Hand-over after the visit to a pool-equipment supplier. They sell to hotels, swimming clubs and service firms, and want a corded robotic cleaner for commercial pools under their own label: 1,500 a year, at a works cost of no more than €1,200 with moulds spread over three years, power supply and cable excluded.

What they need:

- Brush the floor of a 50 x 20 m pool in 3.5 hours, counting half the travel as overlap and turns. Climb the walls to the waterline.
- Filter at least 35 m³/h.
- One person handles it: 25 kg dry at most. Their trolley takes 950 mm wide, 430 long and 450 high with any handle upright.
- Staff lift it before it has drained, so every lifting handle must bear 450 N. Held at the surface, it should shed most of its water within 20 seconds and keep the dirt in.
- Their supply and floating cable stay: 38 V AC, 12 A at most, with the supply standing at the middle of the long side. The two-core cable is 36.6 m long, 0.97 ohm and 12.7 mm thick, and ends in an M12 plug. Normal cleaning should take 360 W from the mains.
- Chlorinated water to 5 m depth and 35 °C; strong sun on the deck.
- Some pools have beach entries of 1 in 10. It mustn't stall there, nor hang up on domed drain covers or breaks in the slope.
- The pool is closed while it runs, but children get near it on the deck: an 8.6 mm finger probe mustn't reach the pump's moving parts from above.
- Staff empty the filter, and change how the cleaner trims on a wall, by hand without tools. Their retrieving rope clips on at either end.

Processes and suppliers are open.

# The design

**What the pool asks for**

The floor is 1,000 m². At 0.38 m/s with half the travel lost, 3.5 hours needs 1,000 / (0.38 x 0.5 x 12,600) = 0.42 m of brush. The far corner is √(25² + 20²) = 32 m from the supply, which leaves 4.6 m of cable for the depth. The hard cases are hanging on a wall, driving up a beach entry full of water, and being lifted full.

**Decisions**

1. **Two narrow bodies side by side.** Each carries brushes 301 mm long, which gives 0.60 m and 2.4 hours. One such body alone takes 4.9 hours. One wide body would do the work, but needs a housing mould about twice as long. The left half is the right half turned about the vertical, so one set of moulds serves both and runs 3,000 shots a year. The cost aim decides this. Only the supply's entry and junction box differ.

2. **Almost weightless under water.** About 8 litres of closed-cell foam at 150 g a litre lift 8 x 0.85 x 9.81 = 67 N. They fill the housings' tops and the roller tubes, and leave an estimated weight of 7 N. Without them some 74 N would hang on the wall, far more than the pumps' thrust can hold.

3. **A pump in each body, blowing out of the roof.** One central pump would need a propeller of 62 x √2 = 88 mm and ducts to both filters. Here a 62 mm propeller of 48 mm pitch at 3,350 rpm sweeps 2,840 mm² x 48 mm x 55.8/s = 7.6 l/s. With 30 % slip that is 5.3 l/s, or 19 m³/h. Its thrust is 5.3 kg/s x 1.74 m/s = 9 N, so the pair press the cleaner to a wall with about 18 N. Holding 7 N then needs a friction of 0.4. The 18 outlet vanes admit a round probe of 8.1 mm at most.

4. **A jet for the unbrushed strip.** The two brushes end 31 mm apart. A small impeller on each pump shaft feeds a nozzle that washes the floor there.

5. **One motor a side, steering by difference.** A motor in every roller would mean four motors and four shaft seals. Instead a sealed drive on each outer end wall turns a 15-tooth pulley at 110 rpm. The track turns both 20-tooth rollers at 82.5 rpm, and 88 mm brushes make that 0.38 m/s.

6. **Torque for the beach, not the floor.** At 450 N, a slope of 1 in 10 takes 45 N. Wet bushings add about 0.3 x 450 x 6.35/44 = 19.5 N. The motor's 0.12 N m through 25 to 1 at 80 % gives 2.4 N m at each pulley. That is 3.2 N m at the rollers, or 73 N a side and 145 N in all.

7. **Two spur stages in grease.** Steel pinions run on brass wheels: 13 to 65 teeth at module 0.8, then 12 to 60 at module 1. The 12 mm output shaft runs in a 6001 bearing and a sintered bush. Its outer end sits in the side plate, so that the pulley isn't overhung. A 5 mm stainless plate between the two case halves has a wet rim and carries off the motor's heat.

8. **A corded belt for a track.** At 2.4 N m the pull is 2.4 / 0.0239 = 100 N. A bought double-sided T10 belt, 840 long with aramid cords, keeps its pitch under that. Eccentric bushings at the axle ends take up or give 6 mm of its length.

9. **Getting over drains.** A shoe 1 mm above the track's lower run backs it up on ridges. Two 44 mm wheels between the bodies reach down to 11 mm from the floor, below the plate that joins the bodies.

10. **Lifting by a floating handle or a central grip.** The handle is PVC pipe, 48.3 x 3.7, sealed by its end arms. It displaces 1.35 litres and weighs 0.53 kg, so it stands up under water with 8 N of lift. At 450 N in the middle of 743 mm its stress is 83,600 / 5,370 = 16 MPa. Each end slides in a slot with five positions, three notches and both slot ends, which moves that lift fore and aft to trim the cleaner. Snap hooks on its pins take the rope.

11. **Dirt in, water out.** Water enters two flapped mouths in each lid, passes through a felt bag and goes to the pump. The flaps fall shut when the pump stops. Rubber flaps cover 1,170 mm² of drain slots in each outer end wall; the pump sucks them shut. For a fall of 0.15 m, draining takes 0.0536 / (0.6 x 0.00117) x √(0.3/9.81) = 13 s. Four quarter-turn tabs hold each lid.

12. **Living with the cable's drop.** Cleaning draws an estimated 8.6 A, which loses 8.3 V and leaves about 30 V. The pumps are wound for that and take the AC directly, 3.4 A each. Only the drives need boards. A collar, which has to be moulded on the buyer's cable, bears under a holder in the roof, so a pull doesn't reach the plug. That cable was to stay as it is, so the collar is open until the buyer agrees. The leads meet in one potted box, and two cross to the left body through slit grommets.

**How the pieces are made**

- Housings, frames, plates, lids, handle arms and brackets: ASA for the sun, injection moulded with draft. On housings and lids the holes across the draw are drilled in jigs, which saves slides; the frames have many more of them, and get a slide for each end wall.
- Roller ends: ABS, cemented to sawn PVC pipe; the toothed ends are screwed as well.
- Gear cases: glass-filled PBT, with the bearing seat milled.
- Pump cans and caps: die-cast aluminium, machined and powder coated.
- Shafts: turned and ground, with hard chrome under the lip seals.
- Screens and bags: die-cut sheet and felt, which need no moulds.
- Bought: motors, belts, bearings, seals, connectors, grip and fasteners.

**Order of assembly and service**

1. Build and pressure-test the drives and pumps.
2. Fit drives, jet elbows, drain flaps and junction box to the frames.
3. Fit brackets, floats, capacitors and pumps to the housings; join the housings with spacers and grip.
4. Bolt the frames to the middle plate, lower the housings on and drive eight screws from below.
5. Connect plugs and jet hoses through the open bottoms.
6. Thread axles and rollers, then pulleys, tracks, side plates and corner wheels.
7. Fit the handle, screens, bags and lids.

The lids come off by hand and open the way to screens and plugs. The housing screws are reached from below, outside the frames' end walls. Tracks come off over their flanges once corner wheels, side plate and tension rollers are removed.

**Check against the brief**

- Floor in 3.5 hours: met by calculation, 2.4 hours.
- Walls: to be tested; trim and friction are estimates.
- 35 m³/h: to be tested; 38 worked out, on a 60 Hz supply. At 50 Hz the pumps stay below 3,000 rpm and 34 m³/h, a miss that needs a steeper propeller. The buyer has to name the frequency.
- 25 kg: met, 21.3 kg.
- Size: met, 865 x 380 x 394 mm in 950 x 430 x 450.
- 450 N: pipe met at 16 MPa, against some 40 at which rigid PVC yields at 35 °C; brackets, grip and housing joints to be tested.
- Draining in 20 s: to be tested, 13 s worked out. Water below 34 mm stays in. Bag and flaps should keep the dirt in; also to be tested.
- Cable reach: not shown. A far corner 4 m deep takes 32 + 4 = 36 m of 36.6, and we still need to know how far from the edge the supply stands. At 5 m the cleaner has to pull the floating cable straighter; to be tested.
- 360 W cleaning and 12 A: to be tested. The estimated peak is 11.7 A, and hard driving takes more than 360 W. That leaves out starting, when induction motors draw several times their running current; it has to be worked out, and may call for a relay that starts the pumps in turn.
- 5 m, 35 °C, chlorine and sun: to be tested.
- Beach entry: to be tested; 65 N worked out against 145, without what the brushes' fins lose in rolling.
- Drains and slope breaks: to be tested.
- Finger probe: met, 8.1 mm against 8.6.
- Filter and trim without tools, rope at both ends: met.
- €1,200: not costed. Shared halves, die-cut screens and bought belts serve it.

Trade-offs I accept, and points still open:

- Each bag holds only about 3 litres, so leaf-laden pools mean frequent emptying.
- A fully blocked bag can fold the screen's flat sides in for good, so it has to be emptied before that. Open: the screen needs thicker sheet or stiffeners before release.
- The pump cans rely on their coating, with no anode, and the 304 axles need rinsing. Also open: the cans should get an anode, and the axles 316 steel.
- The cable isn't for hauling the cleaner out, and the track shoes aren't for dragging it over the pool's edge.

design.py (build123d, millimetres) builds the pieces and their assembly, and ends with product, the parts list, where each made piece names the folder of its shop programs. Its other words: bodies: what moves as one, the first standing still; joins: how the copies of a body hold; joints: a tree, each at 0 in the pose drawn; stops: copies that meet at the end of a range; couples: gears, screws, belts and cables; rolls: how it runs on the floor; springs: their two ends; cables: drawn only; order: each copy with the way it comes from, and how far; show: about six seconds of the product at work; along: threaded on before the wire is fixed; limbs: a latch, tab or flap that bends as part of its piece; yearly: how many are made in a year; spec: the ratings, loads, sizes and flows of such a product; drives: what moves each axis; fills: oil, gas, sand, potting or vacuum in a vessel, not drawn. Part 1 of 4:

FILE: design.py
"""Twin-body commercial pool cleaner: two pumps, two track drives, four brush rollers, two filter bags and a floating handle.

x runs along the rollers and the front is -y. The left half is the right half turned about z.
"""

import functools
import math

from build123d import *


# Layout
WALL = 3
DRAFT = 1
SEAT_DRAFT = 0.6
BODY_X = 178  # middle of each body
BODY_HALF = 148
AXLE_Y, AXLE_Z, AXLE_D = 146, 44, 12.7
DRIVE_Z = 95
BOLT_Y, BOLT_LOW, BOLT_HIGH = 48, 33, 88
M3_HOLE, M4_HOLE, M5_HOLE, M6_HOLE, M8_HOLE = 3.4, 4.5, 5.5, 6.6, 8.5
SMALL_PILOT, SMALL_HOLE, LARGE_PILOT = 2.8, 3.8, 3.4  # for 3.5 and 4.2 tapping screws
BOSS_D = 9

# Housing
LEDGE_Z, ROOF_Z, ROOF_R = 135, 266, 1200
TOWER_Y, PANEL_Y = 131, 76
FRONT_LEAN, WING_ANGLE = 9, 7
CORNER_R, ROOF_EDGE_R = 13, 7
SHOULDER_X, SHOULDER_Z, SHOULDER_SHIFT, SHOULDER_INSET, SHOULDER_R = 104, 231, 50, 4, 10
RECESSES = ((92, 200, 4), (44, 216, 21))  # front panel and scoop: half width, foot, further lean
SCOOP_LEDGE, SCOOP_R, PANEL_STEP, EAVE_EDGE_R = 3, 7, 1, 2.5
OVAL_Z, OVAL_SIZE, OVAL_DEPTH = 178, (76, 33), 0.5
EAVE_X, EAVE_Y, EAVE_BULGE, EAVE_DRAFT = 157, 141, 174, 3
VISOR_X = 138
VISOR = ((137, LEDGE_Z), (165, 107), (179, 100))
HEM = ((0, 126), (PANEL_Y, 117), (112, 112), (150, 96))  # lower edge of the skirt
OUTLET_HOLE, OUTLET_PAD = 70, 96
LUG_X, LUG_Y, LUG_Z = 152.2, 74, 116  # under the eaves, where a driver passes up between wall and track
LUG_SIZE = (10, 4, 9)  # width, thickness and reach
GRIP_PITCH, GRIP_Z, GRIP_HEIGHT, GRIP_WIDTH = 117, 256.5, 38, 24
GRIP_SEAT_D, GRIP_WASHER = 32, (6.4, 25, 1.5)
ENTRY, ENTRY_Z, ENTRY_HOLE, ENTRY_CONE = (-85, 20), 264.5, 20, (31, 11)  # cable entry
CROSSING_Z, CROSSING_HOLE = 224, 25  # a plug passes beside a lead
SPACER_Y, SPACER_Z, SPACER_D = 50, 229, 19
HANGER_Z = 233  # foot of the bosses under the roof
HOLDER_SCREWS, FLOAT_SCREWS = ((-85, 3), (-55, -47), (-85, 37)), ((76, -45), (76, 45))

# Base frame
FRAME_FOOT, FRAME_Y, FRAME_KNEE, FRAME_FLARE, FRAME_R = 18, 96, 84, 118, 8
FRAME_TOP = LEDGE_Z - WALL
END_WALL, WAIST_Z, SEAT_Y = 4, 31.4, 89.3
SPIGOT_D, SPIGOT_LENGTH = 9.4, 3  # locate the bushings and the middle plate
CLIP_SCREW_Y, CLIP_SCREW_Z, CLIP_BOSS = 13, 37, 6.5
TAB_X, TAB_Y = 135, 24
DRAIN_Y, DRAIN_Z, DRAIN_SLOT, DRAIN_PITCH = 72, 48, (7, 28), 9.5  # three slots behind each drain flap
DRAIN_FLAP, DRAIN_LAP, DRAIN_OPENING, STEM_D, STEM_PITCH, STEM_RISE = (30.5, 40, 1.2), 2.5, 30, 3, 16, 19.5

# Side and middle plates
PLATE_X, PLATE_DEPTH, PLATE_NOSE_DROP = 392, 23, 3
PLATE_TOP, PLATE_FOOT, PLATE_ARCH_R = 133, 22, 178
NOSE_Y, NOSE_TOP, NOSE_R = 171, 66, 16
PLATE_CROWN_R = 2700
HOOD_DEPTH, HOOD_FOOT, HOOD_WAIST, HOOD_WING_Y = 52, 95, 26, 90
HUMP_TOP, HUMP_R, HUMP_START = 141, 138, 6
DIMPLE = (83, 82)
SLEEVE_D, SLEEVE_BORE, SLEEVE_LENGTH = 12.7, 9.5, 37.5
BOLT_SINK = 7
ECCENTRIC_D, ECCENTRIC_THROW, SPLINES, SPLINE_HEIGHT = 19, 1.5, 24, 1
MIDDLE_HALF, MIDDLE_NOSE_R, MIDDLE_TOP, MIDDLE_BOSS_D = 4, 30, 102, 15.6
SMALL_WHEEL_D, SMALL_WHEEL_WIDTH = 44, 24

# Rollers and corner wheels
TUBE_D, TUBE_WALL, TUBE_START = 63, 4.7, 15  # PVC pressure pipe 63 x 4.7
TUBE_SEAT, TUBE_SEAT_DEPTH = 54.1, 17  # its ends are bored for the spigots
BRUSH_D, BRUSH_LENGTH, MAT_THICKNESS, BRUSH_ROWS = 88, 301, 2.8, 16
FIN_LENGTHS, FIN_GAP, FIN_THICKNESS = (19.5, 10.5, 26.5, 26.5, 19.5, 26.5, 19.5, 26.5, 26.5, 19.5), 5.5, 2.4
KNOB_D, KNOB_HEIGHT, KNOB_INSET = 5, 5, 6
ROD_D, ROD_R, SEAM_TABS = 3.8, 36, 7
COLLAR_D, COLLAR_LENGTH, ROLLER_FLANGE_D, FLANGE_THICKNESS = 70, 16, 72, 2.5
PLAIN_END_D, PLAIN_END_FLANGE = 69, 4
BUSH_D, BUSH_LENGTH, BUSH_FLANGE_D, BUSH_FLANGE = 18, 16, 24, 2
BUSH_BORE, AXLE_BORE, ROLLER_PLAY = 13.1, 12.8, 0.7  # the nylon bushings have room to swell
HUB_D, ROLLER_END_X, BRUSH_GRIP, ROD_GRIP = 24, 363.5, 1, 0.3
THICK_WASHER, THIN_WASHER, END_WASHER = (13.1, 25.4, 3.2), (13.1, 19.05, 0.8), (6.4, 20, 1.5)
WHEEL_D, WHEEL_WIDTH, WHEEL_X = 70, 26, 414
AXLE_HALF = 427.5
AXLE_TAP = (14, 18)  # depth of the M6 thread and of its core hole

# Track
TRACK_X, TRACK_WIDTH, TRACK_PITCH = 333, 28, 10
TRACK_INSIDE, TRACK_BACK, TOOTH_HEIGHT, TOOTH_ROOT, TOOTH_TIP = 0.9, 1.1, 2.5, 5.3, 3.5  # T10 to ISO 17396; the first two from the pitch line
ROLLER_TEETH, PULLEY_TEETH = 20, 15
TEETH_WIDTH = TRACK_WIDTH + 0.5
TENSION_D = 31.4  # makes the track's path 840 with the eccentric bushings half way
PULLEY_BUSH_BORE, PULLEY_BUSH_LENGTH = 12.4, 11
PULLEY_FLANGE_D, PULLEY_HUB_D, PULLEY_PIN_X, PULLEY_END_X = 54, 19, 368.5, 373

# Handle
HANDLE_D, HANDLE_WALL, HANDLE_X = 48.3, 3.7, 371.5  # 1 1/2 inch schedule 40 pipe
HANDLE_Y, ARM_LENGTH = 24, 143
ARM_HEAD_D, ARM_FOOT_D, ARM_RIM, ARM_SOCKET, ARM_BOSS = 57, 34, 13, 36, 25.5
ARM_DIMPLES, ARM_RIBS = (96, 110), (88, 96, 104)
SOCKET_BORE, SOCKET_FLOOR = 48.4, 3.3
BRACKET_Z, BRACKET_SIZE, BRACKET_R, BRACKET_DEPTH, BRACKET_WALL = 212, (134, 60), 25, 15, 2.5
FIELD_INSET, FIELD_RISE, ARCH_R = 5, 0.8, 29  # the bracket's raised face, and its arch over the thumb pad
BRACKET_BACK, INSERT_HOLE = 1, 5.8
BRACKET_SCREWS = ((-33, 22.5), (33, 22.5), (0, -19))
SLOT_RISE, SLOT_HALF, PIN_D, PIN_HEAD_D, PIN_LENGTH, PIN_X = 10, 50, 8, 14, 45, 337.7  # ISO 2341 pin
LOCK_HALF, LOCK_STROKE, LOCK_FOOT, LOCK_SPRINGS = 40, 9.5, -4, (-16, 22)
LOCK_CREST = SLOT_RISE + 1.5  # the teeth reach past the pin's middle, so that its head can't cam them down
PAD_Y, PAD_SIZE, STEM_Y, STEM_WIDTH = -44, (44, 8), -32, 12
SPRING_D, SPRING_WIRE, SPRING_FITTED, SPRING_FREE = 7, 0.6, 23.3, 32

# Outlets
OUTLET_D, OUTLET_HEIGHT, OUTLET_FLANGE_D, OUTLET_BORE, OUTLET_VANES = 70, 26.5, 92, 64, 18
OUTLET_SEAT, OUTLET_LID, POST_R = 3.5, 2.5, 40

# Drive unit, measured from the front face of its motor plate
DRIVE_X = 109.5  # from the middle of the body
FIRST_STAGE, SECOND_STAGE, GEAR_SHIFT, BACKLASH = (0.8, 13, 65), (1, 12, 60), 0.35, 0.08  # module, pinion, wheel
LAY_RISE = SECOND_STAGE[0] * sum(SECOND_STAGE[1:]) / 2
MOTOR_RISE = LAY_RISE + FIRST_STAGE[0] * sum(FIRST_STAGE[1:]) / 2
CASE_R, CASE_FLANGE_R, CASE_FLANGE, CASE_SCREW_R, CASE_SEAL_R = 33, 46, 4, 41.5, 35.6
GEAR_ROOM, COVER_DEPTH, MOTOR_PLATE = 22, 60, 5
NOSE_D, NOSE_END, DRIVE_SCREW = 28, 41.5, 22
CASE_PEGS, PEG_D = ((-CASE_SCREW_R, 33), (CASE_SCREW_R, 33)), 4
MOTOR_D, MOTOR_LENGTH, MOTOR_PILOT, MOTOR_SHAFT, MOTOR_SCREW_R = 52, 52, 16, 5, 15
SHAFT_D, SHAFT_SEAT_D, SHAFT_TAIL_D, SHAFT_END = 12, 10, 8, 97
LAY_JOURNAL_D, LAY_SEAT_D = 6, 8
PINION_HUB, PINION_PIN = (8.6, 5), 2
FIRST_MESH, SECOND_MESH, GEAR_HUB_D, GEAR_PIN_Z, THRUST_Z = (3, 10), (11, 19.5), 17, 6.5, 2.2
BOARD_R, BOARD_TOP, BOARD_THICKNESS, STANDOFF = 30.5, 39, 1.6, 8
BOARD_SCREWS, MOTOR_PLUGS = ((-26, 34.5), (26, 34.5), (0, -26)), ((-11, 30), (11, 30))
LEAD_Z = 98  # height of the leads under the pump
CENTRE_DEPTH = 1.8
RUNNING, PRESS, BEARING_FIT = 0.04, 0.04, 0.007  # play and interference of machined fits, and k5 on a bearing seat
OUTPUT_SEAT, LEAD_IN = (28 - PRESS, 8), 0.5  # for a 6001 bearing
SEAL_TRACK = 0.02  # a seal's track is this much under size, so that a bearing passes over it

# Pump, measured from the top face of its can
PUMP_Z, CAP_THICKNESS, POST_SEAT, POST_LENGTH, POST_THREAD = 230.5, 4, 2.5, 30, 10
CAN_D, CAN_DEPTH, CAN_FLOOR, CAN_LUG, LUG_CIRCLE = 77.5, 88, 4.5, 12, 91
STATOR_D, STATOR_BORE, STACK, WINDING = 70, 38, (-62, -26), 12
LOW_BEARING, HIGH_BEARING, PRELOAD_GAP, CAP_SPIGOT = -82, -19, 1.2, 8
SEAL_D, SEAL_WIDTH, SEAL_SHOULDER_D = 19, 7, 15  # two 8 x 19 x 7 seals, back to back
SEAL_BACK = CAP_THICKNESS - SEAL_WIDTH
LAND_D, LAND_DEPTH = 71, 9  # the O-ring's land, which the stator passes without touching
GATE_FLAT = 45.8
CAP_GROOVE = (-5.4, -2.6, 68)  # from, to and root of the O-ring groove
PUMP_SHAFT_D, ROTOR_SEAT_D, SHAFT_FLAT, SHAFT_TOP = 8, 10, 3, 53
PUMP_GLANDS, OIL_PLUG, PLUG_RING = ((6, -25), (-21, -12.5)), (0, 23), (8, 11.5, 1)
IMPELLER_D, IMPELLER_Z, PROPELLER_Z, PROPELLER_HUB, PROPELLER_WASHER = 36, 5.5, 24.5, 18, (6.4, 12, 1.6)
PROPELLER_D, PROPELLER_PITCH, BLADES, BLADE_SWEEP, BLADE_THICKNESS = 62, 48, 3, 90, 2.4
JET_D, JET_HEIGHT, JET_Y, JET_RISE, JET_SCREW_R, JET_BARB = 45, 13, 16, 6.5, 27, 38
HOSE_D, HOSE_BORE, BARB_D, ELBOW_Z, NOZZLE_X = 11, 8, 8.8, 70, -161
HOSE_BEND, HOSE_TOP_X, HOSE_FOOT_X = 3 * HOSE_D, -76, -42.5  # the hose's radius and its two corners
CAPACITOR, CAPACITOR_SIZE, CAPACITOR_SOCKET = (-67, -20), (40, 70), (-59, -12.5)

# Wiring
BOX_X, BOX_HALF, BOX_Z, BOX_WALL = (-134, -68), 41, (84, 126), 2.5
BOX_SCREW_Y, BOX_SCREW_Z = 22, 112
TOP_SOCKETS, SIDE_SOCKETS = ((-118, -15), (-118, 7), (-112, 29)), (0, -25)  # the third on top takes the supply
SOCKET_D, SOCKET_DEPTH, PLUG_SEAT, PLUG_REACH = 16, 15, 20, 45  # M12 connectors
CABLE_D, LEAD_D = 12.7, 6
LEAD_GLAND, GLAND_PANEL = (12, 7, 15, 21), 2  # thread, its length, across flats, height
STOP_D, STOP_LENGTH, HOLDER_PAD = 19, 16, (26, 2)  # the collar moulded on the floating cable, and the pad that it bears on
P_CLIP_Z, P_CLIP_REACH, P_CLIP_RISE, P_CLIP_LEGS, P_CLIP_TAB, P_CLIP_WASHER = 219, 17, 11.3, 1.6, 4, (5.3, 10, 1)

# Lids, bags, screens and floats
LID_Z, LID_TOP, LID_HALF, RIM_HALF, RIM_TOP, RIM_WALL = 25, 28, (143.7, 92), (124, 87.5), 38, 2.3
PORT, PORT_SIZE, PORT_TOP, PORT_TRAVEL = (-44, 60), (127, 38), 36, 13
INTAKE_WALL, INTAKE_FLANGE, DEPTH_SPACER, DEPTH_STEPS = 1.6, 2, (4.3, 8, 4), 2
FLAP_Y, FLAP_Z, FLAP_THICKNESS, FLAP_ROD_D, FLAP_OPENING, EAR_X = 82.5, 39.8, 1.5, 2.5, 70, 67
FLAP_ROD_HOLE, FLAP_BORE = 2.6, 2.75
SLIDE_SCREW_X, SLIDE_SCREW_Y, SLIDE_THICKNESS = 45, 25, 2
TAB_WIDTH, TAB_NOSE, TAB_TAIL, TAB_STOP, TAB_WASHER = 12, 12.5, 18, 2.4, (4.3, 9, 0.5)
SCREEN_R, SCREEN_THICKNESS, SCREEN_HALF, SCREEN_TOP = 48, 1.5, 130, 150
MESH_HOLE, MESH_PITCH, TONGUE_END, TONGUE_ANGLE = 8, 12, 140, 42
BAG_R, BAG_TOP, BAG_THICKNESS, HOOP_X, HOOP_Y, HOOP_D = 52.5, 175, 1, 119, 82, 3.8
HEM_GRIP, CORD_D, CORD_SQUEEZE, FENCE_TOP = 0.2, 4, 0.6, 34  # the bag's hem and its elastic cord
FLOAT_D, FLOAT_LENGTH, FLOAT_X = 40, 40, (-24, 24)
FLOAT_HALF, FLOAT_FOOT, FLOAT_GAP, FLOAT_DRAFT = (138, 127), 124, 0.5, 1.5  # body float
FLOAT_ARCH, FLOAT_WELL, FLOAT_BRIDGE, FLOAT_BRACKET = (96, 197), 61, 100, (34, 112, 2)
FLOAT_HOLE = BOSS_D + 2  # through the bridge, widening upward to lead the housing's bosses in
ROLLER_FLOAT = (16, 54.5, 285)  # bore, outside and length

UP = (Align.CENTER, Align.CENTER, Align.MIN)
DOWN = (Align.CENTER, Align.CENTER, Align.MAX)
FLIP = (180, 0, 0)
SIGNS = (-1, 1)
BOLTS = [(s * BOLT_Y, z) for z in (BOLT_LOW, BOLT_HIGH) for s in SIGNS]
LUGS = [(a * LUG_X, b * LUG_Y) for a in SIGNS for b in SIGNS]
DRAINS = [(s * DRAIN_Y, DRAIN_Z) for s in SIGNS]
DRAIN_STEMS = [(s * STEM_PITCH / 2, STEM_RISE) for s in SIGNS]
DRIVE_SCREWS = [(a * DRIVE_SCREW, b * DRIVE_SCREW) for a in SIGNS for b in SIGNS]
CASE_SCREWS = [(0, -CASE_SCREW_R), (0, MOTOR_RISE + CASE_SCREW_R), *((s * CASE_SCREW_R, y) for s in SIGNS for y in (0, MOTOR_RISE))]
GRIP_AT = (GRIP_PITCH / 2 - BODY_X, 0)


def tan(degrees):
    return math.tan(math.radians(degrees))


def polar(radius, degrees):
    return radius * math.cos(math.radians(degrees)), radius * math.sin(math.radians(degrees))


def ring_of(radius, count, start=0):
    return [polar(radius, start + 360 * k / count) for k in range(count)]


def mirrored(points):
    """The points of a right half, followed by their twins in the left half."""
    return [*points, *((-a, b) for a, b in reversed(points) if a)]


def outline(points, plane=Plane.XY, radius=0):
    with BuildSketch(plane) as sketch:
        turning = sum(a[0] * b[1] - a[1] * b[0] for a, b in zip(points, [*points[1:], points[0]]))
        Polygon(*(points if turning > 0 else points[::-1]), align=None)
        if radius:
            fillet(sketch.vertices(), radius)
    return sketch.sketch


def half_section(*points):
    """The (radius, height) outline of a round piece."""
    return outline(points, Plane.XZ)


def rounded_box(half_x, half_y, radius, z):
    with BuildSketch(Plane.XY.offset(z)) as sketch:
        RectangleRounded(2 * half_x, 2 * half_y, radius)
    return sketch.sketch


def boss(d, length, angle=SEAT_DRAFT, rotation=(0, 0, 0), mode=Mode.ADD):
    """A drafted round boss, d across at its root."""
    Cone(d / 2, d / 2 - length * tan(angle), length, align=UP, rotation=rotation, mode=mode)


def cored_hole(d, depth, rotation=(0, 0, 0), angle=SEAT_DRAFT):
    """A drafted hole, d across at its mouth."""
    boss(d, depth, angle, rotation, Mode.SUBTRACT)


def drafted(sketch, height, angle=SEAT_DRAFT, mode=Mode.ADD):
    """Extrudes a level sketch up or down, narrowing by the angle as it goes."""
    way = (0, 0, math.copysign(1, height))
    with BuildPart() as prism:
        extrude(sketch, amount=abs(height), dir=way)
        sides = [face for face in prism.faces() if abs(face.normal_at().Z) < 0.5]
        draft(sides, Plane((0, 0, sketch.faces()[0].center().Z), z_dir=way), angle)
    add(prism.part, mode=mode)


def rib(a, b, width, z=0):
    with BuildSketch(Plane.XY.offset(z)) as sketch:
        with Locations(((a[0] + b[0]) / 2, (a[1] + b[1]) / 2)):
            Rectangle(math.dist(a, b), width, rotation=math.degrees(math.atan2(b[1] - a[1], b[0] - a[0])))
    return sketch.sketch


def plain_ring(bore, d, thickness):
    with BuildPart() as ring:
        Cylinder(d / 2, thickness, align=UP)
        Cylinder(bore / 2, thickness, align=UP, mode=Mode.SUBTRACT)
    return ring.part


def plain_rod(d, length, edge):
    with BuildPart() as rod:
        Cylinder(d / 2, length)
        chamfer(rod.edges().filter_by(GeomType.CIRCLE), edge)
    return rod.part


def across(x, y=0, z=0, way=1, turn=0):
    """The place of a piece whose own z points along the rollers, with its own y up."""
    return Plane((x, y, z), x_dir=(0, way, 0), z_dir=(way, 0, 0)).location * Rot(0, 0, turn)


def panel_x(z):
    """Outer face of a housing's end panel."""
    return BODY_HALF - (z - LEDGE_Z) * tan(DRAFT)


def on_panel(y, z, end=1):
    """A place on the outer (1) or inner (-1) end panel, its z pointing out of the housing."""
    return across(end * panel_x(z), y, z, end) * Rot(-DRAFT, 0, 0)


def wall_x(z):
    """Inner face of a frame's end wall."""
    return BODY_HALF - END_WALL + (z - WAIST_Z) * tan(SEAT_DRAFT)


# Housing and base frame


def tower_plan(z, wall, inset):
    end = panel_x(z) - PANEL_STEP - wall
    front = TOWER_Y - (z - LEDGE_Z) * tan(FRONT_LEAN) - wall - inset
    corner = end - (front - PANEL_Y) * tan(WING_ANGLE + inset)
    return outline(mirrored([(corner, -front), (end, -PANEL_Y), (end, PANEL_Y), (corner, front)]), Plane.XY.offset(z))


def domed_tower(wall, inset, shift, edge_radius, foot):
    with BuildPart() as tower:
        loft([tower_plan(z, wall, inset) for z in (foot, ROOF_Z + 5)], ruled=True)
        fillet([e for e in tower.edges() if abs((e % 0).Z) > 0.9 and abs(e.center().Y) > PANEL_Y + 1], CORNER_R - wall)
        with Locations((-shift, 0, ROOF_Z - ROOF_R)):
            Sphere(ROOF_R - wall, rotation=(90, 0, -90), mode=Mode.INTERSECT)
        fillet(tower.faces().filter_by(GeomType.SPHERE).edges(), edge_radius - wall)
    return tower.part


def end_panel(wall, foot):
    """The raised band that runs up an end wall and over its shoulder."""
    with BuildPart() as panel:
        halves = [(z, PANEL_Y - 3 - wall - (z - LEDGE_Z) * tan(DRAFT)) for z in (foot, ROOF_Z + 5)]
        loft([outline([(x, s * half) for x, s in ((SHOULDER_X - 10, -1), (panel_x(z) - wall, -1), (panel_x(z) - wall, 1), (SHOULDER_X - 10, 1))], Plane.XY.offset(z)) for z, half in halves], ruled=True)
        with Locations((-SHOULDER_SHIFT, 0, ROOF_Z - ROOF_R)):
            Sphere(ROOF_R + PANEL_STEP / 2 - wall, rotation=(90, 0, -90), mode=Mode.INTERSECT)
        fillet(panel.faces().filter_by(GeomType.SPHERE).edges().sort_by(Axis.X)[-1], SHOULDER_R + PANEL_STEP / 2 - wall)
    return panel.part


def front_recess(half, foot, lean, wall, ledge=0):
    """A wedge that leans further back than the front wall; with a ledge it ends in a step with round corners."""
    start = TOWER_Y - (foot - LEDGE_Z) * tan(FRONT_LEAN) - wall - ledge
    sections = []
    for z in (foot - (wall if ledge else 20), ROOF_Z + 10):
        back, width = start - (z - foot) * tan(FRONT_LEAN + lean), half + wall + (z - foot) * tan(3)
        sections.append(outline(mirrored([(width, back), (width + 40 * tan(20), back + 40)]), Plane.XY.offset(z)))
    with BuildPart() as wedge:
        loft(sections, ruled=True)
        if ledge:
            fillet([e for e in wedge.faces().sort_by(Axis.Z)[0].edges() if abs(e.center().X) > 1], SCOOP_R + wall)
    return wedge.part


def shoulder_notch(wall):
    x, z = SHOULDER_X - wall, SHOULDER_Z - wall
    return outline([(x, z), (x + 90, z - 90 * tan(8)), (x + 90, z + 70), (x - 70 * tan(4), z + 70)], Plane.XZ, 9 + wall)


def hem_line():
    """All that lies under the skirt's lower edge."""
    with BuildSketch(Plane.YZ) as below:
        with BuildLine():
            left = [(-y, z) for y, z in HEM]
            ThreePointArc(left[1], HEM[0], HEM[1])
            for side in (HEM, left):
                ThreePointArc(*side[1:])
            far = 2 * VISOR[-1][0]
            Polyline(HEM[-1], (far, HEM[-1][1]), (far, 0), (-far, 0), (-far, HEM[-1][1]), left[-1])
        make_face()
    return below.sketch


@functools.cache
def housing_form(wall):
    """The housing as a solid, wall inside its outer skin."""
    top, foot = LEDGE_Z - wall, HEM[-1][1] - 10 - wall
    spread = (top - foot) * tan(EAVE_DRAFT)
    with BuildPart() as shoulder:
        add(domed_tower(wall, SHOULDER_INSET, SHOULDER_SHIFT, SHOULDER_R, SHOULDER_Z - 25))
        split(bisect_by=Plane.YZ.offset(SHOULDER_X - 10))
        add(end_panel(wall, top - 2))
    with BuildPart() as visor:
        with BuildSketch(Plane.YZ):
            add(outline(mirrored([*VISOR, (VISOR[-1][0] + 40 * tan(EAVE_DRAFT), VISOR[-1][1] - 40)])))
            if wall:
                offset(amount=-wall, kind=Kind.INTERSECTION)
        extrude(amount=BODY_HALF, both=True)
        half = VISOR_X - wall
        extrude(outline(mirrored([(half + tan(8), top - 1), (half + (top - foot) * tan(8), foot)]), Plane.XZ), amount=200, both=True, mode=Mode.INTERSECT)
    with BuildSketch(Plane.XY.offset(foot)) as plan:
        with BuildLine():
            root, tip, half = EAVE_X + 5 - wall + spread, EAVE_BULGE - wall + spread, PANEL_Y - wall + spread
            for s in SIGNS:
                ThreePointArc((s * root, -half), (s * tip, 0), (s * root, half))
                Line((-root, s * half), (root, s * half))
        make_face()
    with BuildPart() as bulge:
        drafted(plan.sketch, top - foot, EAVE_DRAFT)
        if wall < EAVE_EDGE_R:
            fillet(bulge.faces().sort_by(Axis.Z)[-1].edges().filter_by(GeomType.CIRCLE), EAVE_EDGE_R - wall)
    with BuildPart() as eave:
        drafted(rounded_box(EAVE_X - wall + spread, EAVE_Y - wall + spread, 9 - wall + spread, foot), top - foot, EAVE_DRAFT)
        if wall < EAVE_EDGE_R:
            fillet(eave.faces().sort_by(Axis.Z)[-1].edges(), EAVE_EDGE_R - wall)
        add(bulge.part)
    with BuildPart() as form:
        add(domed_tower(wall, 0, 0, ROOF_EDGE_R, top - 2))
        for turn in (0, 180):
            with Locations(Rot(0, 0, turn)):
                for recess, ledge in zip(RECESSES, (0, SCOOP_LEDGE)):
                    add(front_recess(*recess, wall, ledge), mode=Mode.SUBTRACT)
            extrude(Rot(0, 0, turn) * shoulder_notch(wall), amount=TOWER_Y, both=True, mode=Mode.SUBTRACT)
        add(shoulder.part)
        add(shoulder.part, rotation=(0, 0, 180))
        for at, z, d in (((0, 0), ROOF_Z + 0.01, OUTLET_PAD), (ENTRY, ENTRY_Z, 33), (GRIP_AT, GRIP_Z, GRIP_SEAT_D)):  # flat seats
            with Locations((*at, min(z, ROOF_Z) - wall)):
                boss(d - 2 * wall, 15, -3, FLIP)
        add(eave.part)
        add(visor.part)
    return form.part


def label_oval():
    """The shallow field on the front wall."""
    face = Plane((0, TOWER_Y - (OVAL_Z - LEDGE_Z) * tan(FRONT_LEAN), OVAL_Z), x_dir=(1, 0, 0), z_dir=(0, 1, tan(FRONT_LEAN)))
    with BuildPart() as field:
        for depth, shrink in ((-OVAL_DEPTH, 4), (OVAL_DEPTH, -4)):
            with BuildSketch(face.offset(depth)):
                Ellipse(OVAL_SIZE[0] - shrink, OVAL_SIZE[1] - shrink)
        loft(ruled=True)
    return field.part


def housing_holes():
    """Holes that are drilled after moulding: the place on the outer face, and the diameter."""
    return [
        *((on_panel(0, BRACKET_Z) * Pos(*at), M5_HOLE) for at in BRACKET_SCREWS),
        *((on_panel(s * SPACER_Y, SPACER_Z, -1), M8_HOLE) for s in SIGNS),
        (on_panel(0, CROSSING_Z, -1), CROSSING_HOLE),
        (Pos(*ENTRY, ENTRY_Z), ENTRY_HOLE),
        (Pos(*GRIP_AT, GRIP_Z), M6_HOLE),
    ]


def housing_moulding():
    with BuildPart() as bosses:
        for spots, foot, top in ((LUGS, LUG_Z, LEDGE_Z), (HOLDER_SCREWS + FLOAT_SCREWS, HANGER_Z, ROOF_Z)):
            with Locations(*[(*at, foot) for at in spots]):
                boss(BOSS_D - 0.6, top - foot, -SEAT_DRAFT)
        with Locations(*[(*at, ROOF_Z - 11) for at in ring_of(POST_R, 4, 45)]):
            boss(7.4, 11, -SEAT_DRAFT)
        add(housing_form(WALL / 2), mode=Mode.INTERSECT)
        drafted(rounded_box(BODY_HALF + 0.25, PANEL_Y + 10, 1, LUG_Z), FRAME_TOP - LUG_Z, mode=Mode.SUBTRACT)  # flats that locate it on the frame
    with BuildPart() as housing:
        add(housing_form(0))
        add(housing_form(WALL), mode=Mode.SUBTRACT)
        extrude(hem_line(), amount=2 * BODY_HALF, both=True, mode=Mode.SUBTRACT)
        add(bosses.part)
        for turn in (0, 180):
            add(label_oval(), rotation=(0, 0, turn), mode=Mode.SUBTRACT)
        with Locations(*[(*at, LUG_Z) for at in LUGS]):
            cored_hole(LARGE_PILOT + 0.1, 14.5)
        with Locations(*[(*at, HANGER_Z) for at in HOLDER_SCREWS + FLOAT_SCREWS]):
            cored_hole(LARGE_PILOT + 0.2, 26.3)
        with Locations((0, 0, ROOF_Z + 1)):
            cored_hole(OUTLET_HOLE + 0.1, WALL + 2, FLIP)
            with Locations(*ring_of(POST_R, 4)):
                Cylinder(M4_HOLE / 2, WALL + 2, align=DOWN, mode=Mode.SUBTRACT)
            with Locations(*ring_of(POST_R, 4, 45)):
                cored_hole(SMALL_PILOT + 0.13, 12, FLIP)
    return housing.part


def make_housing():
    with BuildPart() as housing:
        add(housing_moulding())
        for place, d in housing_holes():
            with Locations(place):
                Cylinder(d / 2, 2 * WALL + 1, mode=Mode.SUBTRACT)
    return housing.part


@functools.cache
def frame_room():
    """The open well of the base frame, with the ledges that the lid pinches the bag's cord against."""
    inner, knee = FRAME_Y - WALL - 0.3, FRAME_KNEE + 1.5
    with BuildPart() as room:
        loft([rounded_box(wall_x(z), y, 4, z) for z, y in ((WAIST_Z, inner), (knee, inner + 1), (FRAME_FLARE - 1.5, TOWER_Y - WALL - 0.3), (FRAME_TOP, TOWER_Y - WALL))], ruled=True)
        loft([rounded_box(wall_x(WAIST_Z) + grow, inner + grow, 4, z) for z, grow in ((FRAME_FOOT, 0.2), (WAIST_Z, 0))], ruled=True)
        for s in SIGNS:
            ledge = [(s * SEAT_Y, WAIST_Z), (s * FRAME_Y, WAIST_Z), (s * FRAME_Y, WAIST_Z + 2.5), (s * (SEAT_Y + 0.2), WAIST_Z + 2.5)]
            extrude(outline(ledge, Plane.YZ), amount=RIM_HALF[0] + CORD_D, both=True, mode=Mode.SUBTRACT)
    return room.part


def frame_moulding():
    width, thickness, reach = LUG_SIZE
    with BuildPart() as lug:  # for the housing
        drafted(rounded_box(width / 2, thickness / 2, 1, 0), reach)
    with BuildPart() as frame:
        levels = ((FRAME_FOOT, FRAME_Y), (FRAME_KNEE, FRAME_Y + 1), (FRAME_FLARE - WALL, TOWER_Y + 0.2), (FRAME_FLARE, TOWER_Y + 0.3), (FRAME_TOP, TOWER_Y))
        loft([rounded_box(BODY_HALF, y, FRAME_R, z) for z, y in levels], ruled=True)
        for end in SIGNS:
            with Locations(across(end * BODY_HALF, way=end)):
                with Locations(*[(s * LUG_Y, LUG_Z - thickness / 2) for s in SIGNS]):
                    add(lug.part)
                with Locations(*BOLTS):
                    boss(SPIGOT_D, SPIGOT_LENGTH)
                    Cylinder(M4_HOLE / 2, 2 * END_WALL + 2, mode=Mode.SUBTRACT)
                with Locations(*[(s * CLIP_SCREW_Y, CLIP_SCREW_Z) for s in SIGNS]):
                    boss(BOSS_D - 1, CLIP_BOSS)
                    Cylinder(SMALL_PILOT / 2, 2 * CLIP_BOSS, mode=Mode.SUBTRACT)
                with Locations(*[(s * TAB_Y, LID_Z - WALL / 2 + 0.16) for s in SIGNS]):  # slots for the lock tabs
                    drafted(rounded_box(14, WALL / 2 + 0.2, 1, 0), -END_WALL - 1, mode=Mode.SUBTRACT)
        with Locations(across(BODY_HALF, 0, DRIVE_Z)):  # the drive's nose and screws
            cored_hole(NOSE_D + 0.4, END_WALL + 1, FLIP)
            with Locations(*DRIVE_SCREWS):
                cored_hole(M4_HOLE + 0.1, END_WALL + 1, FLIP)
        with Locations(*[across(BODY_HALF, *at) for at in DRAINS]):
            with Locations(*[(k * DRAIN_PITCH, 0) for k in (-1, 0, 1)]):
                drafted(rounded_box(DRAIN_SLOT[0] / 2, DRAIN_SLOT[1] / 2, 1, 0), -END_WALL - 1, mode=Mode.SUBTRACT)
            with Locations(*DRAIN_STEMS):
                cored_hole(STEM_D + 0.1, END_WALL + 1, FLIP)
        with Locations(across(-BODY_HALF, JET_Y, ELBOW_Z)):  # the jet elbow
            cored_hole(10, END_WALL + 1)
        with Locations(*[across(-BODY_HALF, s * BOX_SCREW_Y, BOX_SCREW_Z) for s in SIGNS]):
            cored_hole(M4_HOLE + 0.1, END_WALL + 1)
        add(frame_room(), mode=Mode.SUBTRACT)
    return frame.part


def make_base_frame():
    with BuildPart() as frame:
        add(frame_moulding())
        with Locations(*[(*at, LUG_Z) for at in LUGS]):
            Cylinder(M4_HOLE / 2, LUG_SIZE[1], align=DOWN, mode=Mode.SUBTRACT)
    return frame.part


DRAIN_FOOT, DRAIN_ROOT = -DRAIN_SLOT[1] / 2 - DRAIN_LAP, STEM_RISE - STEM_D


def make_drain_flap():
    """Hangs by two barbed stems outside the drain slots: the pump sucks it shut, and it lets the water out when the cleaner is lifted."""
    width, height, thickness = DRAIN_FLAP
    grip = BODY_HALF - wall_x(DRAIN_Z + STEM_RISE)
    with BuildPart() as flap:
        with BuildSketch():
            with Locations((0, DRAIN_FOOT + height / 2)):
                RectangleRounded(width, height, 2)
        extrude(amount=thickness)
        with Locations(*DRAIN_STEMS):
            Cylinder(STEM_D / 2, grip, align=DOWN)
            with Locations((0, 0, -grip)):
                Cone(STEM_D / 2 - 0.4, STEM_D / 2 + 0.5, 3, align=DOWN)
    return flap.part


# Side plates and middle plate: x is the travel direction, y is up and z points outward


def plate_outline(grow, z):
    with BuildSketch(Plane.XY.offset(z)) as sketch:
        with Locations((0, PLATE_TOP - PLATE_ARCH_R)):
            Circle(PLATE_ARCH_R + grow)
        with Locations((0, PLATE_FOOT - grow)):
            Rectangle(2 * NOSE_Y - 2 * NOSE_R, PLATE_TOP, align=(Align.CENTER, Align.MIN), mode=Mode.INTERSECT)
        with Locations((0, (NOSE_TOP + PLATE_FOOT) / 2)):
            RectangleRounded(2 * (NOSE_Y + grow), NOSE_TOP - PLATE_FOOT + 2 * grow, NOSE_R + grow)
        fillet([v for v in sketch.vertices() if abs(v.Y - NOSE_TOP - grow) < 0.01 and abs(v.X) < AXLE_Y], 14 - grow)
    return sketch.sketch


@functools.cache
def plate_form(wall):
    """The side plate as a solid, wall inside its skin; its outer face is z = 0."""
    depth = HOOD_DEPTH + 2 + wall
    with BuildPart() as hump:
        r, start = HUMP_R - wall, -HUMP_START - wall
        with Locations((0, HUMP_TOP - HUMP_R)):
            add(Solid.revolve(half_section((0, start), (r - 12, start), (r - 0.3, start - 9), (r + 0.3, -depth), (0, -depth)).face(), 360, Axis.Z), rotation=(0, 0, -90))
        split(bisect_by=Plane((0, HOOD_FOOT + 2, 0), z_dir=(0, 1, 0)))
    with BuildPart() as form:
        drafted(plate_outline(depth * tan(SEAT_DRAFT) - wall, -depth), depth + 1)
        with Locations((0, PLATE_TOP / 2, -PLATE_CROWN_R)):
            Cylinder(PLATE_CROWN_R - wall, 2 * PLATE_TOP, rotation=(90, 0, 0), mode=Mode.INTERSECT)
        fillet(form.faces().sort_by(Axis.Z)[-1].edges(), 4.5 - wall)
        add(hump.part)
    return form.part


@functools.cache
def plate_opening():
    """All that lies inboard of the side plate's edge, which steps in to form the hood."""
    far = NOSE_Y + 60
    with BuildPart() as opening:
        step = [(-far, -PLATE_DEPTH), (HOOD_FOOT - 2, -PLATE_DEPTH), (HOOD_FOOT + 1, -HOOD_DEPTH), (far, -HOOD_DEPTH), (far, -far), (-far, -far)]
        extrude(outline(step, Plane.YZ), amount=far, both=True)
        with BuildSketch(Plane.XZ):
            with BuildLine():
                scoop = ThreePointArc((-HOOD_WING_Y, -HOOD_DEPTH), (0, -HOOD_WAIST), (HOOD_WING_Y, -HOOD_DEPTH))
                Line(scoop @ 0, scoop @ 1)
            make_face()
        extrude(amount=far, both=True)
    return opening.part


ECCENTRICS = [(s * AXLE_Y, AXLE_Z + ECCENTRIC_THROW) for s in SIGNS]
ECCENTRIC_BOSS_D = ECCENTRIC_D + 2 * SPLINE_HEIGHT + 5


def splined_outline(at, grow, z):
    corners = [polar(ECCENTRIC_D / 2 + grow + SPLINE_HEIGHT * (k % 2), 180 * k / SPLINES) for k in range(2 * SPLINES)]
    return outline([(at[0] + x, at[1] + y) for x, y in corners], Plane.XY.offset(z))


def axle_slot(side, width, z):
    """Lets an axle follow its eccentric bushings."""
    with BuildSketch(Plane.XY.offset(z)) as sketch:
        with Locations((side * AXLE_Y, AXLE_Z)):
            SlotCenterToCenter(2 * ECCENTRIC_THROW, width)
    return sketch.sketch


@functools.cache
def plate_pockets():
    """Counterbores and dimples in the side plate's outer face."""
    with BuildPart() as pockets:
        with Locations(*[(*at, 1) for at in BOLTS]):
            boss(8.8, BOLT_SINK + 1, DRAFT, FLIP)
        with Locations(*[(s * DIMPLE[0], DIMPLE[1], 1) for s in SIGNS]):
            boss(6, 7, DRAFT, FLIP)
    return pockets.part


def make_side_plate():
    seat = BODY_X + BODY_HALF + SLEEVE_LENGTH - PLATE_X
    bush_seat = PULLEY_END_X + BUSH_FLANGE + 1 - PLATE_X
    with BuildPart() as inside:
        with Locations(*BOLTS):
            boss(14.5, BOLT_SINK + WALL, DRAFT, FLIP)
            boss(11.8, -seat, SEAT_DRAFT, FLIP)
            with Locations((0, 0, seat)):
                boss(SPIGOT_D, SPIGOT_LENGTH, rotation=FLIP)
        for s in SIGNS:  # fins that keep the tension rollers on their bushings
            drafted(rib((s * BOLT_Y - 9, BOLT_HIGH), (s * BOLT_Y + 9, BOLT_HIGH), 2.2), seat)
        with Locations(*[(s * DIMPLE[0], DIMPLE[1]) for s in SIGNS]):
            boss(11, 8.5, DRAFT, FLIP)
        with Locations((0, DRIVE_Z)):
            boss(HUB_D, -bush_seat, rotation=FLIP)
        with Locations(*ECCENTRICS):
            boss(ECCENTRIC_BOSS_D + 0.4, PLATE_DEPTH - BUSH_FLANGE, rotation=FLIP)
        for s in SIGNS:
            for a, b in (((0, BOLT_LOW + 27), (s * (AXLE_Y - 11), AXLE_Z + 4)), ((s * BOLT_Y, BOLT_LOW + 4), (s * BOLT_Y, BOLT_HIGH - 4))):
                drafted(rib(a, b, 1.8), -12)
        add(plate_form(WALL / 2), mode=Mode.INTERSECT)
    with BuildPart() as plate:
        add(plate_form(0))
        add(plate_form(WALL), mode=Mode.SUBTRACT)
        add(plate_opening(), mode=Mode.SUBTRACT)
        add(inside.part)
        with Locations(*[(*at, -PLATE_NOSE_DROP) for at in ECCENTRICS]):  # seats of the thrust washers
            boss(THICK_WASHER[1] + 2 * ECCENTRIC_THROW, 2.4, -10, FLIP)
        add(plate_pockets(), mode=Mode.SUBTRACT)
        with Locations(*[(*at, seat - SPIGOT_LENGTH) for at in BOLTS]):
            cored_hole(M4_HOLE + 0.5, -seat)
        with Locations((0, DRIVE_Z, bush_seat)):
            cored_hole(BUSH_D, -bush_seat - WALL)
            cored_hole(6, 1 - bush_seat)
        for at in ECCENTRICS:
            drafted(splined_outline(at, 0.1, BUSH_FLANGE - PLATE_DEPTH), PLATE_DEPTH, mode=Mode.SUBTRACT)
    return plate.part


def middle_outline(inset, z):
    with BuildSketch(Plane.XY.offset(z)) as sketch:
        with BuildLine():
            low, high = AXLE_Z - MIDDLE_NOSE_R, AXLE_Z + MIDDLE_NOSE_R
            for s in SIGNS:
                ThreePointArc((s * AXLE_Y, low), (s * (AXLE_Y + MIDDLE_NOSE_R), AXLE_Z), (s * AXLE_Y, high))
            Polyline(*mirrored([(AXLE_Y, high), (BOLT_Y + 12, MIDDLE_TOP)]))
            Polyline(*mirrored([(AXLE_Y, low), (BOLT_Y + 12, FRAME_FOOT)]))
        make_face()
        if inset:
            offset(amount=-inset, kind=Kind.INTERSECTION)
    return sketch.sketch


def make_middle_plate():
    reach, hub = BODY_X - BODY_HALF, TUBE_START - PLAIN_END_FLANGE - BUSH_FLANGE - THICK_WASHER[2] - ROLLER_PLAY
    with BuildPart() as plate:
        drafted(middle_outline(0, 0), MIDDLE_HALF, DRAFT)
        extrude(middle_outline(WALL, MIDDLE_HALF), amount=WALL / 2 - MIDDLE_HALF, mode=Mode.SUBTRACT)
        with Locations(*BOLTS):
            boss(MIDDLE_BOSS_D, reach)
            Cylinder(M4_HOLE / 2, WALL, mode=Mode.SUBTRACT)
            with Locations((0, 0, reach)):
                cored_hole(SPIGOT_D + 0.2, reach - WALL / 2, FLIP)
        for s in SIGNS:
            drafted(axle_slot(s, ECCENTRIC_D + 1, 0), hub, DRAFT)
            drafted(axle_slot(s, AXLE_BORE, 0), hub, -SEAT_DRAFT, mode=Mode.SUBTRACT)
        mirror(about=Plane.XY)
    return plate.part


def make_plate_bracket():
    """Spaces the side plate at its lower bolts; its shoe backs the track's lower run."""
    shoe = AXLE_Z - pitch_radius(ROLLER_TEETH) + TRACK_INSIDE + TOOTH_HEIGHT + 1 - BOLT_LOW
    with BuildPart() as bracket:
        with Locations(*[(s * BOLT_Y, 0) for s in SIGNS]):
            boss(SPIGOT_D + 6.4, SLEEVE_LENGTH / 2)
        drafted(rib((-BOLT_Y - 10, shoe + 1.5), (BOLT_Y + 10, shoe + 1.5), WALL), TRACK_WIDTH / 2)
        for s in SIGNS:
            drafted(rib((s * BOLT_Y, shoe + 1.5), (s * BOLT_Y, -6), WALL), TRACK_WIDTH / 2)
        with Locations(*[(s * BOLT_Y, 0, SLEEVE_LENGTH / 2) for s in SIGNS]):
            cored_hole(SPIGOT_D + 0.2, SLEEVE_LENGTH / 2, FLIP)
        mirror(about=Plane.XY)
    return bracket.part


def make_top_spacer():
    half = BODY_X - panel_x(SPACER_Z)
    with BuildPart() as spacer:
        Cylinder(SPACER_D / 2, 2 * half + 2)
        Cylinder(4.5, 2 * half + 2, mode=Mode.SUBTRACT)
        for s in SIGNS:  # the ends follow the draft of the housings
            split(bisect_by=Plane((0, 0, s * half), z_dir=(0, tan(DRAFT), -s)))
    return spacer.part


# Rollers, tracks and wheels: z is the axis


def pitch_radius(teeth):
    return teeth * TRACK_PITCH / (2 * math.pi)


def toothed_outline(teeth, z, gap_at=90):
    """The wide end of a drafted T10 pulley, whose middle has the true size."""
    radius = pitch_radius(teeth) - TRACK_INSIDE + TEETH_WIDTH / 2 * tan(SEAT_DRAFT)
    with BuildSketch(Plane.XY.offset(z)) as sketch:
        Circle(radius)
        with PolarLocations(radius, teeth, start_angle=gap_at):
            Polygon((-TOOTH_HEIGHT - 0.3, -1.9), (0.5, -3.3), (0.5, 3.3), (-TOOTH_HEIGHT - 0.3, 1.9), align=None, mode=Mode.SUBTRACT)
    return sketch.sketch


def track_wheels():
    """Centre and pitch radius of each wheel, anticlockwise from the drive pulley; negative where the track bends backward."""
    back, pulley, roller = -(TENSION_D / 2 + TRACK_BACK + TOOTH_HEIGHT), pitch_radius(PULLEY_TEETH), pitch_radius(ROLLER_TEETH)
    return [((0, DRIVE_Z), pulley), ((-BOLT_Y, BOLT_HIGH), back), ((-AXLE_Y, AXLE_Z), roller), ((AXLE_Y, AXLE_Z), roller), ((BOLT_Y, BOLT_HIGH), back)]


@functools.cache
def track_wraps():
    """For each wheel: centre, radius, the heading at which the track arrives, how far it turns, and the straight that follows."""
    wheels, runs = track_wheels(), []
    for (a, ra), (b, rb) in zip(wheels, wheels[1:] + wheels[:1]):
        apart = math.dist(a, b)
        runs.append((math.degrees(math.atan2(b[1] - a[1], b[0] - a[0]) - math.asin((rb - ra) / apart)), math.sqrt(apart**2 - (rb - ra) ** 2)))
    return [(c, r, come, (go - come) % 360 if r > 0 else -((come - go) % 360), length) for (c, r), (come, _), (go, length) in zip(wheels, runs[-1:] + runs, runs)]


def beside(centre, radius, heading):
    return tuple(c + v for c, v in zip(centre, polar(radius, heading - 90)))


@functools.cache
def track_teeth():
    """Place and heading of each tooth on the pitch line, and the wheel that it lies on; the first is on top of the drive pulley."""
    wraps = track_wraps()
    total = sum(r * math.radians(turn) + run for _, r, _, turn, run in wraps)
    count, teeth = round(total / TRACK_PITCH), []
    for k in range(count):
        left = (k * total / count + wraps[0][1] * math.radians(wraps[0][3]) / 2) % total
        for wheel, (centre, r, come, turn, run) in enumerate(wraps):
            arc = r * math.radians(turn)
            if left < arc:
                teeth.append((beside(centre, r, come + turn * left / arc), come + turn * left / arc, wheel))
                break
            if left < arc + run:
                teeth.append((tuple(p + v for p, v in zip(beside(centre, r, come + turn), polar(left - arc, come + turn))), come + turn, None))
                break
            left -= arc + run
    return teeth


def track_loop(outward):
    with BuildSketch() as sketch:
        with BuildLine():
            arcs = [ThreePointArc(*[beside(c, r + outward, come + turn * f) for f in (0, 0.5, 1)]) for c, r, come, turn, _ in track_wraps()]
            for a, b in zip(arcs, arcs[1:] + arcs[:1]):
                Line(a @ 1, b @ 0)
        make_face()
    return sketch.sketch


def make_track():
    """Endless corded timing belt with teeth on both sides, as it lies on its wheels."""
    with BuildPart() as track:
        with BuildSketch():
            add(track_loop(TRACK_BACK))
            add(track_loop(-TRACK_INSIDE), mode=Mode.SUBTRACT)
            with Locations(*[Location(at, heading) for at, heading, _ in track_teeth()]):
                for root, tip in ((TRACK_INSIDE - 0.5, TRACK_INSIDE + TOOTH_HEIGHT), (0.5 - TRACK_BACK, -TRACK_BACK - TOOTH_HEIGHT)):
                    add(outline(mirrored([(TOOTH_ROOT / 2 + 0.5 * tan(20), root), (TOOTH_TIP / 2, tip)])))
        extrude(amount=TRACK_WIDTH)
    return track.part


def collar_holes():
    return [Rot(0, 0, turn) * Pos(COLLAR_D / 2, 0, -COLLAR_LENGTH / 2 - 1) * Rot(0, 90, 0) for turn in (0, 180)]

def toothed_end_moulding():
    """Its shoulder, where the track starts, is z = 0."""
    length, bore = ROLLER_END_X - TRACK_X, 2 * (pitch_radius(ROLLER_TEETH) - TRACK_INSIDE - TOOTH_HEIGHT - WALL)
    with BuildPart() as end:
        boss(COLLAR_D, COLLAR_LENGTH, rotation=FLIP)
        with Locations((0, 0, -COLLAR_LENGTH)):
            cored_hole(TUBE_D + 0.6, COLLAR_LENGTH - WALL)
        with Locations((0, 0, -WALL)):  # a spigot inside the tube takes the screws
            boss(TUBE_SEAT - 0.1, COLLAR_LENGTH - WALL, rotation=FLIP)
        with Locations((0, 0, -COLLAR_LENGTH)):
            cored_hole(TUBE_SEAT - 2 * WALL, COLLAR_LENGTH - WALL)
        drafted(toothed_outline(ROLLER_TEETH, 0), TEETH_WIDTH)
        with Locations((0, 0, TEETH_WIDTH)):
            cored_hole(bore, TEETH_WIDTH, FLIP)
        boss(HUB_D + 0.6, length)
        for at in ring_of(bore / 2 + 1, 5):
            drafted(rib((0, 0), at, 2.2), TEETH_WIDTH - 4)
        with Locations((0, 0, length)):
            cored_hole(BUSH_D, length + WALL, FLIP)
    return end.part


def make_toothed_end():
    with BuildPart() as end:
        add(toothed_end_moulding())
        with Locations(*collar_holes()):
            Cylinder(SMALL_HOLE / 2, 10, mode=Mode.SUBTRACT)
            Cylinder(SMALL_PILOT / 2, 26, mode=Mode.SUBTRACT)
    return end.part


def make_roller_flange():
    spigot = pitch_radius(ROLLER_TEETH) - TRACK_INSIDE - TOOTH_HEIGHT - WALL - 0.1
    with BuildPart() as flange:
        rim, hole = ROLLER_FLANGE_D / 2, HUB_D / 2 + 0.1
        revolve(half_section((hole, 0), (spigot - 2, 0), (spigot - 1.9, -3), (spigot - 0.1, -3), (spigot, 0), (rim - 3, 0), (rim, 0.7), (rim - 0.2, FLANGE_THICKNESS), (hole, FLANGE_THICKNESS)), Axis.Z)
    return flange.part


def make_plain_end():
    """Its face toward the middle plate is z = 0."""
    spigot = TUBE_SEAT - 0.1
    with BuildPart() as end:
        boss(PLAIN_END_D, PLAIN_END_FLANGE, DRAFT)
        with Locations((0, 0, PLAIN_END_FLANGE)):
            boss(spigot, BUSH_LENGTH)
            with Locations((0, 0, BUSH_LENGTH)):
                cored_hole(spigot - 5, BUSH_LENGTH + 1, FLIP)
        boss(HUB_D, BUSH_LENGTH + 2)
        for at in ring_of(spigot / 2 - 1.5, 5):
            drafted(rib((0, 0), at, 2), BUSH_LENGTH - 4)
        cored_hole(BUSH_D, BUSH_LENGTH + 2)
    return end.part


TUBE_LENGTH = TRACK_X - WALL - TUBE_START


def make_roller_tube():
    with BuildPart() as tube:
        Cylinder(TUBE_D / 2, TUBE_LENGTH, align=UP)
        Cylinder(TUBE_D / 2 - TUBE_WALL, TUBE_LENGTH, align=UP, mode=Mode.SUBTRACT)
        with Locations(Pos(), Pos(0, 0, TUBE_LENGTH) * Rot(*FLIP)):
            Cylinder(TUBE_SEAT / 2, TUBE_SEAT_DEPTH, align=UP, mode=Mode.SUBTRACT)
            Cone(TUBE_SEAT / 2 + LEAD_IN, TUBE_SEAT / 2, LEAD_IN, align=UP, mode=Mode.SUBTRACT)
        with Locations(*[Pos(0, 0, TUBE_LENGTH + WALL) * place for place in collar_holes()]):
            Cylinder(SMALL_PILOT / 2, 16, mode=Mode.SUBTRACT)
    return tube.part


def make_roller_float():
    return plain_ring(*ROLLER_FLOAT)


def make_brush():
    """A finned mat, closed round its tube by a rod through the tabs of its seam, which faces +y."""
    root, half = TUBE_D / 2 + MAT_THICKNESS, BRUSH_LENGTH / 2
    rows = [90 + 360 * k / BRUSH_ROWS for k in range(1, BRUSH_ROWS)]
    starts = [sum(FIN_LENGTHS[:k]) + FIN_GAP * k - (sum(FIN_LENGTHS) + FIN_GAP * (len(FIN_LENGTHS) - 1)) / 2 for k in range(len(FIN_LENGTHS))]
    with BuildPart() as row:
        for start, length in zip(starts, FIN_LENGTHS):
            with Locations((root - 1, 0, -start - length / 2)):
                Box(BRUSH_D / 2 - root + 1, FIN_THICKNESS, length, align=(Align.MIN, Align.CENTER, Align.CENTER))
        with Locations(*[(root - 1, 0, s * (half - KNOB_INSET)) for s in SIGNS]):
            Cone(KNOB_D / 2, KNOB_D / 2 - 1, KNOB_HEIGHT + 1, align=UP, rotation=(0, 90, 0))
    tab, side = BRUSH_LENGTH / SEAM_TABS, ROD_D / 2 + MAT_THICKNESS + 0.8
    with BuildPart() as brush:
        Cylinder(root, BRUSH_LENGTH)
        with Locations((0, ROD_R)):
            Cylinder(ROD_D / 2 + MAT_THICKNESS - 0.3, BRUSH_LENGTH)
            Cylinder((ROD_D - ROD_GRIP) / 2, BRUSH_LENGTH, mode=Mode.SUBTRACT)
        Cylinder((TUBE_D - BRUSH_GRIP) / 2, BRUSH_LENGTH, mode=Mode.SUBTRACT)
        with BuildSketch(Plane.XZ):  # the seam runs from side to side between the tabs
            for k in range(SEAM_TABS):
                with Locations((SIGNS[k % 2] * side, (k + 0.5) * tab - half)):
                    Rectangle(1.5, tab + 1.5)
            with Locations(*[(0, k * tab - half) for k in range(1, SEAM_TABS)]):
                Rectangle(2 * side, 1.5)
        extrude(amount=-BRUSH_D / 2, mode=Mode.SUBTRACT)
        with Locations(*[Rot(0, 0, turn) for turn in rows]):
            add(row.part)
    return brush.part


def make_brush_rod():
    return plain_rod(ROD_D, BRUSH_LENGTH - 1, 0.5)


def make_axle():
    with BuildPart() as axle:
        add(plain_rod(AXLE_D, 2 * AXLE_HALF, 0.8))
        for flip in ((0, 0, 0), FLIP):
            with Locations(Rot(*flip) * Pos(0, 0, AXLE_HALF)):
                Cylinder(3, AXLE_TAP[0], align=DOWN, mode=Mode.SUBTRACT)  # M6
                Cylinder(2.5, AXLE_TAP[1], align=DOWN, mode=Mode.SUBTRACT)
    return axle.part


def flanged_bushing(bore, length):
    """The underside of its flange is z = 0, and the body points to -z."""
    with BuildPart() as bushing:
        boss(BUSH_FLANGE_D, BUSH_FLANGE)
        boss(BUSH_D + 0.06, length, rotation=FLIP)
        Cylinder(bore / 2, 2 * length, mode=Mode.SUBTRACT)
        chamfer(bushing.faces().sort_by(Axis.Z)[0].edges().sort_by(SortBy.LENGTH)[-1], 0.5)
    return bushing.part


def make_roller_bushing():
    return flanged_bushing(BUSH_BORE, BUSH_LENGTH)


def make_pulley_bushing():
    return flanged_bushing(PULLEY_BUSH_BORE, PULLEY_BUSH_LENGTH)


def make_eccentric_bushing():
    """Its bore lies off the middle toward -y. A spline further round moves the axle 0.4; the two of a track take up or give 6 of its length."""
    length = PLATE_DEPTH - PLATE_NOSE_DROP - BUSH_FLANGE - 0.2
    with BuildPart() as bushing:
        boss(ECCENTRIC_BOSS_D, BUSH_FLANGE)
        drafted(splined_outline((0, 0), 0, 0), -length)
        with Locations((0, -ECCENTRIC_THROW, -length)):
            cored_hole(AXLE_BORE, length + BUSH_FLANGE, angle=-SEAT_DRAFT)
        with Locations((0, ECCENTRIC_D / 2 - 2.1, BUSH_FLANGE)):  # cored, and marks the thick side
            cored_hole(2.2, length / 2, FLIP)
    return bushing.part


WHEEL_SPACER = WHEEL_X - WHEEL_WIDTH / 2 - (PLATE_X - PLATE_NOSE_DROP + THICK_WASHER[2] + THIN_WASHER[2])


def make_wheel_bushing():
    """Spaces the corner wheel from the side plate; its shoulder is z = 0."""
    length = AXLE_HALF - (WHEEL_X - WHEEL_WIDTH / 2)
    with BuildPart() as bushing:
        boss(BUSH_D + 3, WHEEL_SPACER, rotation=FLIP)
        boss(BUSH_D, length)
        for reach, rotation in ((length, (0, 0, 0)), (WHEEL_SPACER, FLIP)):
            cored_hole(AXLE_BORE, reach, rotation, -SEAT_DRAFT)
        chamfer(bushing.faces().sort_by(Axis.Z)[-1].edges().sort_by(SortBy.LENGTH)[-1], 0.5)
    return bushing.part


def make_corner_wheel():
    r, half, bore = WHEEL_D / 2, WHEEL_WIDTH / 2 - 0.1, BUSH_D / 2 + 0.15
    with BuildPart() as wheel:
        with BuildSketch(Plane.XZ):
            with BuildLine():
                Polyline((r - 5.5, half), (r - 7, half), (r - 7.5, 2.5), (bore + 4.5, 2.5), (bore + 4, half), (bore + 0.15, half), (bore, 0), (r, 0), (r - 0.15, 4))
                TangentArc((r - 0.15, 4), (r - 5.5, half), tangent=(-0.15, 4))
            make_face()
        revolve(axis=Axis.Z)
        mirror(about=Plane.XY)
    return wheel.part


def spoked_roller(d, bore, width):
    """A rim and a hub on a middle web."""
    r, b, half, lean = d / 2, bore / 2, width / 2, width / 2 * tan(SEAT_DRAFT)
    with BuildPart() as roller:
        revolve(half_section((b, 0), (r, 0), (r - lean, half - 0.8), (r - lean - 0.8, half), (r - 2.6, half), (r - 2.6 - lean, 1.3), (b + 2.5 + lean, 1.3), (b + 2.5, half), (b + lean, half)), Axis.Z)
        mirror(about=Plane.XY)
    return roller.part


def make_obstacle_wheel():
    return spoked_roller(SMALL_WHEEL_D, MIDDLE_BOSS_D, SMALL_WHEEL_WIDTH)


def make_tension_roller():
    r, b, half = TENSION_D / 2, SLEEVE_D / 2 + 0.15, SLEEVE_LENGTH / 2 - 0.3
    lean = half * tan(SEAT_DRAFT)
    with BuildPart() as roller:
        revolve(half_section((b, 0), (r, 0), (r - lean, half - 0.6), (r - lean - 0.5, half), (r - 1.8, half), (r - 1.8 - lean, 1.2), (b + 1.8 + lean, 1.2), (b + 1.8, half), (b + lean, half)), Axis.Z)
        mirror(about=Plane.XY)
    return roller.part


def make_metal_bushing():
    with BuildPart() as bushing:
        add(plain_rod(SLEEVE_D, SLEEVE_LENGTH, 0.3))
        Cylinder(SLEEVE_BORE / 2, SLEEVE_LENGTH, mode=Mode.SUBTRACT)
    return bushing.part


def pulley_moulding():
    """The face of its fixed flange toward the track is z = 0."""
    length, root = PULLEY_END_X - TRACK_X, pitch_radius(PULLEY_TEETH) - TRACK_INSIDE - TOOTH_HEIGHT
    with BuildPart() as pulley:
        boss(PULLEY_FLANGE_D, FLANGE_THICKNESS, rotation=FLIP)
        drafted(toothed_outline(PULLEY_TEETH, 0), TEETH_WIDTH)
        with Locations((0, 0, TEETH_WIDTH)):
            cored_hole(2 * root - 5, TEETH_WIDTH, FLIP)
        boss(PULLEY_HUB_D + 0.7, length)
        for at in ring_of(root - 1.5, 5):
            drafted(rib((0, 0), at, 2.2), TEETH_WIDTH - 1)
        Cylinder(SHAFT_D / 2, 2 * length, mode=Mode.SUBTRACT)
    return pulley.part


def make_drive_pulley():
    with BuildPart() as pulley:
        add(pulley_moulding())
        with Locations((0, 0, PULLEY_PIN_X - TRACK_X)):
            Cylinder(2, 2 * PULLEY_HUB_D, rotation=(0, 90, 0), mode=Mode.SUBTRACT)
    return pulley.part


def make_pin_cover():
    """The pulley's second flange, with the sleeve that keeps the cross pin in."""
    length = PULLEY_END_X - TRACK_X - TEETH_WIDTH
    with BuildPart() as cover:
        boss(PULLEY_FLANGE_D, FLANGE_THICKNESS)
        boss(PULLEY_HUB_D + 5, length)
        cored_hole(PULLEY_HUB_D + 0.64 - 2 * TEETH_WIDTH * tan(SEAT_DRAFT), length)
    return cover.part


# Handle: x is the travel direction, y is up and z points outward


def arm_outline(inset, z):
    head, foot = ARM_HEAD_D / 2 - inset, ARM_FOOT_D / 2 - inset
    slope = math.degrees(math.asin((head - foot) / ARM_LENGTH))
    low, high = polar(foot, -slope), polar(head, -slope)
    with BuildSketch(Plane.XY.offset(z)) as sketch:
        with BuildLine():
            ThreePointArc(low, (0, -foot), (-low[0], low[1]))
            ThreePointArc((high[0], ARM_LENGTH + high[1]), (0, ARM_LENGTH + head), (-high[0], ARM_LENGTH + high[1]))
            for s in SIGNS:
                Line((s * low[0], low[1]), (s * high[0], ARM_LENGTH + high[1]))
        make_face()
    return sketch.sketch
